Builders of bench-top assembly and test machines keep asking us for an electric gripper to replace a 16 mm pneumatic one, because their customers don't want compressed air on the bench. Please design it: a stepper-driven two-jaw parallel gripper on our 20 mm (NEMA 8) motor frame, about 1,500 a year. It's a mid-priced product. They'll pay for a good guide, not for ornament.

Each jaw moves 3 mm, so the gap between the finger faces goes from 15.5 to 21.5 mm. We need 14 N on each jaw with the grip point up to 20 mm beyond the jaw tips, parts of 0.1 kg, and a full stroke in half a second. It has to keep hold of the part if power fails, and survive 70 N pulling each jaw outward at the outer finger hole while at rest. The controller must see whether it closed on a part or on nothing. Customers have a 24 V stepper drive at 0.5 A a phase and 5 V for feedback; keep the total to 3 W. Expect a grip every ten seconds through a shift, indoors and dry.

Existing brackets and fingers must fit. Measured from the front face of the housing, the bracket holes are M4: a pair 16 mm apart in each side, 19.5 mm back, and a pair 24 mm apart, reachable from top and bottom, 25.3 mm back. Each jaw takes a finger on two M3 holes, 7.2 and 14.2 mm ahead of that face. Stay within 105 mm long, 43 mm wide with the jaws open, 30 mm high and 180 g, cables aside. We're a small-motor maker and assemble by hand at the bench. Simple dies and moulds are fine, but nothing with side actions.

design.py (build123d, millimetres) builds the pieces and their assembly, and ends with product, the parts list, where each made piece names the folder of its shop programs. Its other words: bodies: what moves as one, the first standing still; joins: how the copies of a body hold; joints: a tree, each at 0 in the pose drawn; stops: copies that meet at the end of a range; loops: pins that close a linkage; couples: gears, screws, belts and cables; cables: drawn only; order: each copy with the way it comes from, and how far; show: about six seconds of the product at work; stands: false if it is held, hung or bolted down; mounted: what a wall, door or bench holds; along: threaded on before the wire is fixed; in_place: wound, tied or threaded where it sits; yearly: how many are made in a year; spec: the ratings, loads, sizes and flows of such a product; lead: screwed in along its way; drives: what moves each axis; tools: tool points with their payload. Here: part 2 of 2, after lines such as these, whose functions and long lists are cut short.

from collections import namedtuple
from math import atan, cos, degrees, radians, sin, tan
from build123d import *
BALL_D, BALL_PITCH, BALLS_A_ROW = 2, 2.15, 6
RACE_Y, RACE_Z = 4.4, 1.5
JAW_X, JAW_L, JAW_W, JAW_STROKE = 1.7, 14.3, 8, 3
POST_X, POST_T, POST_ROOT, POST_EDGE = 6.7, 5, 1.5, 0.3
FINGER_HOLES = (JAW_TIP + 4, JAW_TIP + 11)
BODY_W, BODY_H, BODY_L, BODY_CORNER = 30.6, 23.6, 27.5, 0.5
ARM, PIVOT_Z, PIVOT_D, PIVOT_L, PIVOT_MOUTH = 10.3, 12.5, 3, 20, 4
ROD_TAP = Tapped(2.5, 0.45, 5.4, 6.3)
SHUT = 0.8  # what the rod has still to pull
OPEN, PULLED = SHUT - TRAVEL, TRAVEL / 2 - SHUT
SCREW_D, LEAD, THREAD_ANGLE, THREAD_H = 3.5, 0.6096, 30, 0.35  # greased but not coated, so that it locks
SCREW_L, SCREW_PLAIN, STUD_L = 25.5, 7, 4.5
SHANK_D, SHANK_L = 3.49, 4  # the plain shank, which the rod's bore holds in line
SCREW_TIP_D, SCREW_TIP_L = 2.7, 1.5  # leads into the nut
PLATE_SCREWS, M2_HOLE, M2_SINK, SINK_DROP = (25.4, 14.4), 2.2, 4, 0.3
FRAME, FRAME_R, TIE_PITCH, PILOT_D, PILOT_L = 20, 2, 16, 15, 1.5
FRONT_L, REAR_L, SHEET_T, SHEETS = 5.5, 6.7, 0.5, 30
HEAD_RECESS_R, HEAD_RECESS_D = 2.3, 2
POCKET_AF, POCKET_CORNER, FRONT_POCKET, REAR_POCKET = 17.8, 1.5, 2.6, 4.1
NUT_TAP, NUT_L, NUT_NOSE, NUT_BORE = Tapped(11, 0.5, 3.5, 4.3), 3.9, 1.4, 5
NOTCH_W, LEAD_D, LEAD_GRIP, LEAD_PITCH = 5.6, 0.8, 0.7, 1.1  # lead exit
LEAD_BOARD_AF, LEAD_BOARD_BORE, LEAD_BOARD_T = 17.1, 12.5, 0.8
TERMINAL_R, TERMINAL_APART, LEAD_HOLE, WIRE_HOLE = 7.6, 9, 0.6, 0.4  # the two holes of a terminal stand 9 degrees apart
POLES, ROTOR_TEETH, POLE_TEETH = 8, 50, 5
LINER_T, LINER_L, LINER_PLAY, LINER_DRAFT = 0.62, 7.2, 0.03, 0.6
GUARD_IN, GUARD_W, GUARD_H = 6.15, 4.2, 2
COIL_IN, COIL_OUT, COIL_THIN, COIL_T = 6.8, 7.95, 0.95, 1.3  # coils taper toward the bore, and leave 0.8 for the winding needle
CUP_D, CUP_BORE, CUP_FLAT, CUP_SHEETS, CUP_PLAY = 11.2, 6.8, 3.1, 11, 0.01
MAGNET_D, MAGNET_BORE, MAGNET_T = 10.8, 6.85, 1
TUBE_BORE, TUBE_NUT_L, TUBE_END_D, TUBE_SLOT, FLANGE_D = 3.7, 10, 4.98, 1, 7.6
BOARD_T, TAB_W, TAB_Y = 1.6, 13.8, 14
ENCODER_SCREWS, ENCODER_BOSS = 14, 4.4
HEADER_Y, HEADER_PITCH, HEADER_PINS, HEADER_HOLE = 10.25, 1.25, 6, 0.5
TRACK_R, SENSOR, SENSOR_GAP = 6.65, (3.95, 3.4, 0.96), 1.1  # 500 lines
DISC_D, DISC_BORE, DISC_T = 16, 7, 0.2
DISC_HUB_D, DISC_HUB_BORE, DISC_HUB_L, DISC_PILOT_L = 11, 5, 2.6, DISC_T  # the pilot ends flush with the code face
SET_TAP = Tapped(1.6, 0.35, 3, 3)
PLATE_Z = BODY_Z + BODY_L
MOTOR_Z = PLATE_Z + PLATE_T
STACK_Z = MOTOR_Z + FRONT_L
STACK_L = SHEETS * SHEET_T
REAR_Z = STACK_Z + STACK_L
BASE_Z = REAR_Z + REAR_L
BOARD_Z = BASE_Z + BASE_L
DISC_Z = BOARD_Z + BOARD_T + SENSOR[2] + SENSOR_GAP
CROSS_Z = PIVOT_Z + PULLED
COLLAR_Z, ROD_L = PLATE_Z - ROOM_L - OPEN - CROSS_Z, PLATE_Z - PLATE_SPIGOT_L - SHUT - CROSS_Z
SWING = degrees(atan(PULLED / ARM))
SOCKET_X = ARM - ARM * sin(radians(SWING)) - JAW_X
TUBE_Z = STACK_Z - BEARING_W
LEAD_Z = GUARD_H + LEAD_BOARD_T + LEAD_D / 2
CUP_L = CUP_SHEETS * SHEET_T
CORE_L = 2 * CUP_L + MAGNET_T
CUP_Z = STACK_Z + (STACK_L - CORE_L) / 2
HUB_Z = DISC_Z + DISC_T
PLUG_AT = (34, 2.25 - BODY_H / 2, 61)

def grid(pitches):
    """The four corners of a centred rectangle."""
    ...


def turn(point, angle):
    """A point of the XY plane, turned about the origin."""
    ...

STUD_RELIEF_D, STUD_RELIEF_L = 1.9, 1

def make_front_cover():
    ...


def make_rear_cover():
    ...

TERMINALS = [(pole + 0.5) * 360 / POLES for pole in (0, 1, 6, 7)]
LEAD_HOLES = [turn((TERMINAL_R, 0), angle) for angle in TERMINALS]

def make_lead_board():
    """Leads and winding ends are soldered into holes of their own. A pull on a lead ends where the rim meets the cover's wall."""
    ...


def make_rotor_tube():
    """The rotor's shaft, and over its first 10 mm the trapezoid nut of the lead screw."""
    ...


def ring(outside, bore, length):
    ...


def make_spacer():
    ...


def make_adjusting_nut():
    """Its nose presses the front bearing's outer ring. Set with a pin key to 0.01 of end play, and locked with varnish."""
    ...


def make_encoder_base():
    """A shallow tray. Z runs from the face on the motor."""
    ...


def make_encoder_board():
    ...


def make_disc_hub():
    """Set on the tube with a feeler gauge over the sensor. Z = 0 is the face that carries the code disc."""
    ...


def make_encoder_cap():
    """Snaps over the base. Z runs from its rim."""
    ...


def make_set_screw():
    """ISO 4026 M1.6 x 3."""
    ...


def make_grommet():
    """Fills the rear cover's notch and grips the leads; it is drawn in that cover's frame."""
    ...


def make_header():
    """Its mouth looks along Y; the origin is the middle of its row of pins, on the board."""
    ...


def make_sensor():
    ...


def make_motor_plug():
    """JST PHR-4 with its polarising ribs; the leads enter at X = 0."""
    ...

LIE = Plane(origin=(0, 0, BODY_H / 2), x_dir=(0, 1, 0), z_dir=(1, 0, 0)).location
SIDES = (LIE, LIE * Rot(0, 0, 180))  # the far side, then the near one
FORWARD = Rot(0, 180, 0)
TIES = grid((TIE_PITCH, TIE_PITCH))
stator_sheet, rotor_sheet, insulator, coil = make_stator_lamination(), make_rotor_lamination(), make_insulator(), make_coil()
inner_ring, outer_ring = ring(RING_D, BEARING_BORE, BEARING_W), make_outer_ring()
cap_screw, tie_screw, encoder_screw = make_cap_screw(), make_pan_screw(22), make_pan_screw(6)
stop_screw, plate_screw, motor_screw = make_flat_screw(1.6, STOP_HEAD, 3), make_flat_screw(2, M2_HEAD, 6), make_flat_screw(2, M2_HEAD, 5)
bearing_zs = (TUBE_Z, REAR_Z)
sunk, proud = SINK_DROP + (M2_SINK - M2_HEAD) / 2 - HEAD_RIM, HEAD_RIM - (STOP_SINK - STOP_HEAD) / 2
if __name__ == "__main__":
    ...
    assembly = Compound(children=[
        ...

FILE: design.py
        *[LIE * Location((x, y, MOTOR_Z - sunk)) * plate_screw for x, y in grid(PLATE_SCREWS)],  # Plate screw
        *[LIE * Location((x, y, PLATE_Z + sunk)) * FORWARD * motor_screw for x, y in TIES],  # Motor screw
        LIE * Location((0, 0, STACK_Z)) * FORWARD * make_front_cover(),  # Front cover-1
        LIE * Location((0, 0, TUBE_Z)) * FORWARD * make_adjusting_nut(),  # Adjusting nut-1
        *[LIE * Location((0, 0, STACK_Z + k * SHEET_T)) * stator_sheet for k in range(SHEETS)],  # Stator lamination
        LIE * Location((0, 0, STACK_Z)) * FORWARD * insulator,  # Insulator-1
        LIE * Location((0, 0, REAR_Z)) * insulator,  # Insulator-2
        *[LIE * Location((0, 0, STACK_Z + STACK_L / 2), (0, 0, k * 360 / POLES)) * coil for k in range(POLES)],  # Coil
        LIE * Location((0, 0, REAR_Z + GUARD_H)) * make_lead_board(),  # Lead board-1
        LIE * Location((0, 0, REAR_Z)) * make_rear_cover(),  # Rear cover-1
        LIE * Location((0, 0, REAR_Z)) * make_grommet(),  # Grommet-1
        *[LIE * Location((x, y, BASE_Z - HEAD_RECESS_D)) * tie_screw for x, y in TIES],  # Tie screw
        LIE * Location((0, 0, TUBE_Z)) * make_rotor_tube(),  # Rotor tube-1
        *[LIE * Location((0, 0, CUP_Z + k * SHEET_T)) * rotor_sheet for k in range(CUP_SHEETS)],  # Rotor lamination
        *[LIE * Location((0, 0, CUP_Z + CUP_L + MAGNET_T + (k + 1) * SHEET_T), (180, 0, 0)) * rotor_sheet for k in range(CUP_SHEETS)],  # Rotor lamination
        LIE * Location((0, 0, CUP_Z + CUP_L)) * ring(MAGNET_D, MAGNET_BORE, MAGNET_T),  # Rotor magnet-1
        LIE * Location((0, 0, CUP_Z + CORE_L)) * make_spacer(),  # Spacer-1
        *[LIE * Location((0, 0, z)) * inner_ring for z in bearing_zs],  # Bearing inner ring
        *[LIE * Location((0, 0, z)) * outer_ring for z in bearing_zs],  # Bearing outer ring
        LIE * Location((0, 0, BASE_Z)) * make_encoder_base(),  # Encoder base-1
        LIE * Location((0, 0, BOARD_Z)) * make_encoder_board(),  # Encoder board-1
        LIE * Location((0, HEADER_Y, BOARD_Z + BOARD_T)) * make_header(),  # Encoder header-1
        LIE * Location((0, -TRACK_R, BOARD_Z + BOARD_T)) * make_sensor(),  # Encoder sensor-1
        *[side * Location((ENCODER_SCREWS / 2, 0, BOARD_Z + BOARD_T)) * encoder_screw for side in SIDES],  # Encoder screw
        LIE * Location((0, 0, HUB_Z)) * make_disc_hub(),  # Disc hub-1
        LIE * Location((TUBE_END_D / 2 + SET_TAP.thread, 0, HUB_Z + DISC_HUB_L / 2), (0, 90, 0)) * make_set_screw(),  # Set screw-1
        LIE * Location((0, 0, DISC_Z)) * ring(DISC_D, DISC_BORE, DISC_T),  # Code disc-1
        LIE * Location((0, 0, BOARD_Z)) * make_encoder_cap(),  # Encoder cap-1
        LIE * Location(PLUG_AT) * make_motor_plug(),  # Motor plug-1
    ])


def at(x, y, z):
    """A point of the gripper's frame, in the product's."""
    return [z, x, y + BODY_H / 2]


def way(x, y, z):
    """A direction of the gripper's frame, in the product's."""
    return [z, x, y]


def copies(name, first, last):
    return [f"{name}-{k}" for k in range(first, last + 1)]


def thread(male, d, pitch, start, end):
    return {"male": male, "d": d, "pitch": pitch, "from": [0, 0, start], "to": [0, 0, end]}


def put(names, direction, travel):
    return {"put": names if isinstance(names, list) else [names], "from": direction, "travel": travel}


FRONT, REAR, FAR, NEAR, TOP = [-1, 0, 0], [1, 0, 0], [0, 1, 0], [0, -1, 0], [0, 0, 1]


def jaw_copies(k):
    """All that slides with jaw 1 or 2."""
    balls = 2 * BALLS_A_ROW
    return [f"Jaw-{k}", *copies("Ball stop", 2 * k - 1, 2 * k), *copies("Stop screw", 4 * k - 3, 4 * k), *copies("Ball", balls * (k - 1) + 1, balls * k)]


def jaw_steps(k, outward):
    """A jaw gets its inner stop, slides into the guide, takes its balls, and is closed."""
    inward = [-v for v in outward]
    name, inner, outer, *rest = jaw_copies(k)
    return [{"group": f"jaw {k}", "steps": [{"put": [name]}, put(inner, inward, 5), put(rest[:2], inward, 6)]},
            put(f"@jaw {k}", outward, 22), *[put(list(pair), outward, 22) for pair in zip(rest[4:], rest[4 + BALLS_A_ROW:])],
            put(outer, outward, 8), put(rest[2:4], outward, 10)]


def motor_lead(colour, hole, lane):
    """From its hole in the lead board, round the bearing boss and through the grommet, to one pole of the plug."""
    y, z, side = lane * LEAD_PITCH, REAR_Z + LEAD_Z, 1 if lane > 0 else -1
    if abs(lane) > 1:
        inside = [(hole, turn((1, 0), -55 * side))]
    else:
        inside = [(hole, turn((1, 0), -45 * side)), (turn((TERMINAL_R - LEAD_PITCH + 0.15, 0), 22.5 * side), turn((1, 0), -65 * side))]
    return {"d": LEAD_D, "finish": f"{colour} plastic", "through": [
        *[["frame", at(*place, z), way(*heading, 0)] for place, heading in inside],
        ["frame", at(POCKET_AF / 2, y, z), FAR], ["frame", at(FRAME / 2 + 3, y, z), FAR],
        ["frame", at(PLUG_AT[0], PLUG_AT[1], PLUG_AT[2] + 2 * lane), FAR]]}


def winding_end(angle):
    """The end of a phase rises from its coil into the lead board."""
    place = turn((TERMINAL_R, 0), angle - TERMINAL_APART)
    return {"d": 0.2, "finish": "copper", "through": [
        ["frame", at(*place, REAR_Z + z), REAR] for z in (LINER_T + COIL_THIN, GUARD_H + LEAD_BOARD_T)]}


def coil_link(pole):
    """The winding wire runs on from one coil to the next but one, over the front ends."""
    radius, z = COIL_IN + 0.3 + 0.5 * (pole % 2), STACK_Z - LINER_T - COIL_T - 0.1
    return {"d": 0.2, "finish": "copper", "through": [
        ["frame", at(*turn((radius, 0), angle), z), way(*turn((0, 1), angle), 0)] for angle in [(pole + k) * 360 / POLES for k in range(3)]]}


STAINLESS, THRUST = "stainless steel", 32
ROTOR_CORE = [*copies("Rotor lamination", 1, CUP_SHEETS), "Rotor magnet-1", *copies("Rotor lamination", CUP_SHEETS + 1, 2 * CUP_SHEETS)]
product = {
    "name": "NEMA 8 stepper-driven two-jaw parallel gripper",
    "yearly": 1500,
    "pieces": {
        "Body": {"folder": "body", "material": "aluminium 6063-T6", "finish": "aluminium"},
        "Guide": {"folder": "guide", "material": "stainless steel 420", "finish": STAINLESS},
        "Jaw": {"folder": "jaw", "material": "stainless steel 420", "finish": STAINLESS},
        "Lever": {"folder": "lever", "material": "case-hardening steel 16MnCr5", "finish": "steel"},
        "Ball stop": {"folder": "ball_stop", "material": "stainless steel 304", "finish": STAINLESS},
        "Rod": {"folder": "rod", "material": "stainless steel 303", "finish": STAINLESS,
                "threads": [thread(False, ROD_TAP.d, ROD_TAP.pitch, ROD_L - SHANK_L, ROD_L - SHANK_L - ROD_TAP.thread)]},
        "Lead screw": {"folder": "lead_screw", "material": "stainless steel 303", "finish": STAINLESS,
                       "threads": [thread(True, ROD_TAP.d, ROD_TAP.pitch, -STUD_RELIEF_L, -STUD_L), thread(True, SCREW_D, LEAD, SCREW_PLAIN, SCREW_L - SCREW_TIP_L)]},
        "Mounting plate": {"folder": "mounting_plate", "material": "aluminium 6061-T6", "finish": "aluminium"},
        "Front cover": {"folder": "front_cover", "material": "aluminium A380", "finish": "aluminium",
                        "threads": [thread(False, NUT_TAP.d, NUT_TAP.pitch, FRONT_L + PILOT_L, FRONT_L + PILOT_L - NUT_TAP.thread)]},
        "Rear cover": {"folder": "rear_cover", "material": "aluminium A380", "finish": "aluminium"},
        "Adjusting nut": {"folder": "adjusting_nut", "material": "brass C360", "finish": "brass",
                          "threads": [thread(True, NUT_TAP.d, NUT_TAP.pitch, NUT_NOSE, NUT_L)]},
        "Stator lamination": {"folder": "stator_lamination", "material": "electrical steel M400-50A", "finish": "black paint"},
        "Insulator": {"folder": "insulator", "material": "PA6", "finish": "white plastic"},
        "Lead board": {"folder": "lead_board", "material": "FR4", "finish": "#3f6b35 plastic"},
        "Rotor tube": {"folder": "rotor_tube", "material": "phosphor bronze", "finish": "bronze",
                       "threads": [thread(False, SCREW_D, LEAD, 0, TUBE_NUT_L)]},
        "Rotor lamination": {"folder": "rotor_lamination", "material": "electrical steel M400-50A", "finish": "steel"},
        "Spacer": {"folder": "spacer", "material": "brass C360", "finish": "brass"},
        "Encoder base": {"folder": "encoder_base", "material": "PC-ABS", "finish": "black plastic"},
        "Encoder cap": {"folder": "encoder_cap", "material": "PC-ABS", "finish": "black plastic"},
        "Encoder board": {"folder": "encoder_board", "material": "FR4", "finish": "#3f6b35 plastic"},
        "Disc hub": {"folder": "disc_hub", "material": "aluminium 6061-T6", "finish": "aluminium"},
        # every screw, and the lead screw's stud, goes in with thread locker
        "Guide screw": {"bought": "ISO4762 M2.5x8", "finish": STAINLESS},
        "Tie screw": {"bought": "ISO7045 M2x22", "finish": STAINLESS},
        "Encoder screw": {"bought": "ISO7045 M2x6", "finish": STAINLESS},
        "Stop screw": {"bought": "countersunk screw ISO 7046 M1.6x3", "material": "stainless steel 304", "finish": STAINLESS,
                       "threads": [thread(True, 1.6, 0.35, -1, -3)]},
        "Plate screw": {"bought": "countersunk screw ISO 7046 M2x6", "material": "stainless steel 304", "finish": STAINLESS,
                        "threads": [thread(True, 2, 0.4, -1.2, -6)]},
        "Motor screw": {"bought": "countersunk screw ISO 7046 M2x5", "material": "stainless steel 304", "finish": STAINLESS,
                        "threads": [thread(True, 2, 0.4, -1.2, -5)]},
        "Set screw": {"bought": "ISO4026 M1.6x3", "finish": STAINLESS},
        "Dowel": {"bought": "ISO2338 2.5x6"},
        "Pivot pin": {"bought": "ISO2338 3x20"},
        "Cross pin": {"bought": "hardened dowel pin ISO 8734 2.5 x 6", "material": "bearing steel 100Cr6", "finish": "steel"},
        "Ball": {"bought": "BALL 2"},
        "Bearing inner ring": {"bought": "ball bearing MR106ZZ 6 x 10 x 3", "material": "bearing steel 100Cr6", "finish": "steel", "grams": 0.3},
        "Bearing outer ring": {"bought": "ball bearing MR106ZZ 6 x 10 x 3", "material": "bearing steel 100Cr6", "finish": "steel", "grams": 0.5},
        "Rotor magnet": {"bought": "NdFeB ring magnet N42SH 10.8 x 6.85 x 1, axial", "finish": "nickel", "grams": 0.41},
        "Coil": {"bought": "enamelled copper wire 0.16, 35 turns of the stepper motor's winding, 1.25 ohm 0.5 A", "material": "copper", "finish": "copper", "grams": 0.27},
        "Grommet": {"bought": "lead grommet for four 28 AWG wires", "material": "rubber", "finish": "black rubber"},
        "Motor plug": {"bought": "plug JST PHR-4, 2 A", "material": "PA6", "finish": "white plastic", "grams": 0.3},
        "Encoder header": {"bought": "header Molex PicoBlade 53048-0610, 1 A", "material": "PA6", "finish": "white plastic", "grams": 0.2},
        "Encoder sensor": {"bought": "reflective encoder chip AEDR-8500, 5 V", "finish": "black plastic", "grams": 0.03},
        "Code disc": {"bought": "etched reflective code disc 16 x 7 x 0.2, 500 lines", "material": "stainless steel 304", "finish": "chrome"},
    },
    "bodies": {
        "frame": ["Body-1"],
        "rotor": ["Rotor tube-1", *ROTOR_CORE, "Spacer-1", *copies("Bearing inner ring", 1, 2), "Disc hub-1", "Set screw-1", "Code disc-1"],
        "rod": ["Rod-1", "Cross pin-1", "Lead screw-1"],
        "far lever": ["Lever-1"],
        "near lever": ["Lever-2"],
        "far jaw": jaw_copies(1),
        "near jaw": jaw_copies(2),
    },
    "joins": [
        *[[pin, "Body-1", "press"] for pin in copies("Pivot pin", 1, 2) + copies("Dowel", 1, 2)],
        ["Cross pin-1", "Rod-1", "press"],
        *[[name, "Rotor tube-1", "press"] for name in copies("Bearing inner ring", 1, 2)],
        *[[a, b, "glue"] for a, b in zip(["Rotor tube-1", *ROTOR_CORE], ROTOR_CORE)],
        ["Code disc-1", "Disc hub-1", "glue"],
        *[[f"Stator lamination-{k}", f"Stator lamination-{k + 1}", "glue"] for k in range(1, SHEETS)],
        *[[name, insulator, "tie"] for name in copies("Coil", 1, POLES) for insulator in copies("Insulator", 1, 2)],
        ["Lead board-1", "Insulator-2", "glue"],
        ["Encoder header-1", "Encoder board-1", "solder"],
        ["Encoder sensor-1", "Encoder board-1", "solder"],
        ["Encoder cap-1", "Encoder base-1", "snap"],
    ],
    "joints": [
        {"name": "grip", "type": "slide", "on": "frame", "moves": "rod", "at": at(0, 0, CROSS_Z), "axis": REAR, "range": [OPEN, SHUT]},
        {"name": "rotor", "type": "hinge", "on": "frame", "moves": "rotor", "at": at(0, 0, CUP_Z), "axis": REAR},
        {"name": "far lever", "type": "hinge", "on": "frame", "moves": "far lever", "at": at(ARM, 0, PIVOT_Z), "axis": TOP},
        {"name": "near lever", "type": "hinge", "on": "frame", "moves": "near lever", "at": at(-ARM, 0, PIVOT_Z), "axis": TOP},
        {"name": "far jaw", "type": "slide", "on": "frame", "moves": "far jaw", "at": at(JAW_X + SOCKET_X, 0, RACE_Z), "axis": FAR},
        {"name": "near jaw", "type": "slide", "on": "frame", "moves": "near jaw", "at": at(-JAW_X - SOCKET_X, 0, RACE_Z), "axis": NEAR},
    ],
    "stops": [
        {"joint": "grip", "at": OPEN, "between": ["Rod-1", "Body-1"]},
        {"joint": "grip", "at": SHUT, "between": ["Rod-1", "Mounting plate-1"]},
    ],
    "loops": [loop for name, side in (("far", 1), ("near", -1)) for loop in (
        {"between": [f"{name} lever", "rod"], "type": "slot", "at": at(0, 0, CROSS_Z), "axis": TOP, "along": way(-side * ARM, 0, PULLED)},
        {"between": [f"{name} jaw", f"{name} lever"], "type": "slot", "at": at(side * (JAW_X + SOCKET_X), 0, PIVOT_Z - ARM * cos(radians(SWING))), "axis": TOP, "along": REAR})],
    "couples": [{"follows": "rotor", "drive": "grip", "ratio": -360 / LEAD, "between": ["Rotor tube-1", "Lead screw-1"]}],
    # The motor holds 22 mN m and steps against 14, of which bearings and detent take 1; 750 r/min; 0.003 mm a step.
    # At a friction of 0.12 the screw takes 0.3 mN m a newton (33 per cent), so the motor stalls at 43 N, a third above its rating.
    # Levers and guide lose a tenth: each jaw gives 14 N rated and 19 N at the stall.
    "drives": [{"joint": "grip", "by": ["Coil-1", "Rotor magnet-1"], "rated": THRUST, "peak": 43, "speed": 7.6, "brake": False}],
    "tools": [{"on": "Jaw-1", "at": at(JAW_X + POST_X, 0, FINGER_HOLES[0]), "payload_kg": 0.1}],
    # Motor rail: an outside bipolar chopper, 24 V, 0.5 A a phase, through the JST plug (2 A), four 28 AWG leads and the lead board.
    #   Phase A: red lead, coils 1, 3, 5, 7 in series, yellow lead. Phase B: green lead, coils 2, 4, 6, 8, blue lead. 5 ohm each.
    #   The coils of a phase are wound left and right in turn. The plug's poles are B-, A-, B+, A+.
    # Encoder rail: 5 V, 0.1 A from the controller, at the header on the board: ground, A+, A-, 5 V, B+, B-.
    # There is no brake, since the screw locks itself. The chopper is set to cut the coil current after each stroke.
    # The stop button is outside and cuts the chopper's supply.
    "cables": [
        *[motor_lead(colour, hole, lane) for colour, hole, lane in zip(("red", "green", "yellow", "blue"), LEAD_HOLES, (1.5, 0.5, -0.5, -1.5))],
        *[winding_end(angle) for angle in TERMINALS],
        *[coil_link(pole) for pole in range(POLES - 2)],
    ],
    "order": [
        {"put": ["Body-1"]},
        put(copies("Dowel", 1, 2), FRONT, 8),
        {"group": "slide", "steps": [{"put": ["Rod-1"]}, put("Cross pin-1", TOP, 10), put("Lead screw-1", REAR, 12)]},
        {"group": "stator", "steps": [
            {"put": ["Stator lamination-1"]},
            *[put(name, REAR, 3) for name in copies("Stator lamination", 2, SHEETS)],
            # the stack is pressed and bonded on a mandrel, and its bore is honed
            put("Insulator-1", FRONT, 10),
            put("Insulator-2", REAR, 10),
            *[{"put": [name], "in_place": "wound"} for name in copies("Coil", 1, POLES)],
            put("Lead board-1", REAR, 4)]},
        {"group": "rotor", "steps": [
            {"put": ["Rotor tube-1"]},
            *[put(name, REAR, 32) for name in (*ROTOR_CORE, "Spacer-1")],
            # a stepped blade in one tooth gap holds the sheets in line, and the cups half a tooth apart, until the glue has set
            # the bonded cups are ground true to the journals, and magnetised
            put(["Bearing inner ring-1", "Bearing outer ring-1"], FRONT, 6),
            put(["Bearing inner ring-2", "Bearing outer ring-2"], REAR, 18)]},
        {"group": "motor", "steps": [
            {"put": ["Rear cover-1"]},
            put("Grommet-1", FRONT, 6),
            put("@stator", FRONT, 8),
            put("@rotor", FRONT, 36),
            put("Front cover-1", FRONT, 8),
            put(copies("Tie screw", 1, 4), REAR, 26),
            put("Adjusting nut-1", FRONT, 6),
            put("Mounting plate-1", FRONT, 5),
            put(copies("Motor screw", 1, 4), FRONT, 8),
            # the greased screw is run into the nut while a driver holds the rotor by its slot
            {**put("@slide", FRONT, 22), "lead": LEAD, "at": at(0, 0, TUBE_Z)}]},
        put("@motor", REAR, 28),
        put(copies("Plate screw", 1, 4), REAR, 32),
        put("Lever-1", way(ARM, 0, -PULLED), 22),
        put("Lever-2", way(-ARM, 0, -PULLED), 22),
        put(copies("Pivot pin", 1, 2), TOP, 25),
        {"group": "hand", "steps": [{"put": ["Guide-1"]}, *jaw_steps(1, FAR), *jaw_steps(2, NEAR)]},
        put("@hand", FRONT, 12),
        put(copies("Guide screw", 1, 4), FRONT, 12),
        put("Encoder base-1", REAR, 12),
        {"group": "board", "steps": [{"put": ["Encoder board-1"]}, put(["Encoder sensor-1", "Encoder header-1"], REAR, 5)]},
        put("@board", REAR, 10),
        put(copies("Encoder screw", 1, 2), REAR, 12),
        {"group": "wheel", "steps": [{"put": ["Disc hub-1"]}, put("Code disc-1", FRONT, 3)]},
        put("@wheel", REAR, 6),
        put("Set screw-1", FAR, 6),
        put("Encoder cap-1", REAR, 12),
        put("Motor plug-1", FAR, 10),  # it is crimped on the leads
    ],
    "show": [
        {"move": {"grip": OPEN}, "seconds": 1.2},
        {"move": {"grip": SHUT}, "seconds": 1.8},
        {"move": {"grip": OPEN}, "seconds": 1.8},
        {"move": {"grip": 0}, "seconds": 1.2},
    ],
    "stands": False,
    "mounted": ["Body-1"],
    "spec": {
        "grams": 160,
        "volts": 24,
        "watts": 3,
        "loads": [{"on": f"Jaw-{k}", "newtons": 70, "way": outward, "at": at(outward[1] * (JAW_X + POST_X), 0, FINGER_HOLES[0])}
                  for k, outward in ((1, FAR), (2, NEAR))],
        "work": [{"drive": "grip", "by": "motor", "out": "far jaw", "travel": JAW_STROKE, "newtons": 14, "rated": THRUST}],
    },
}
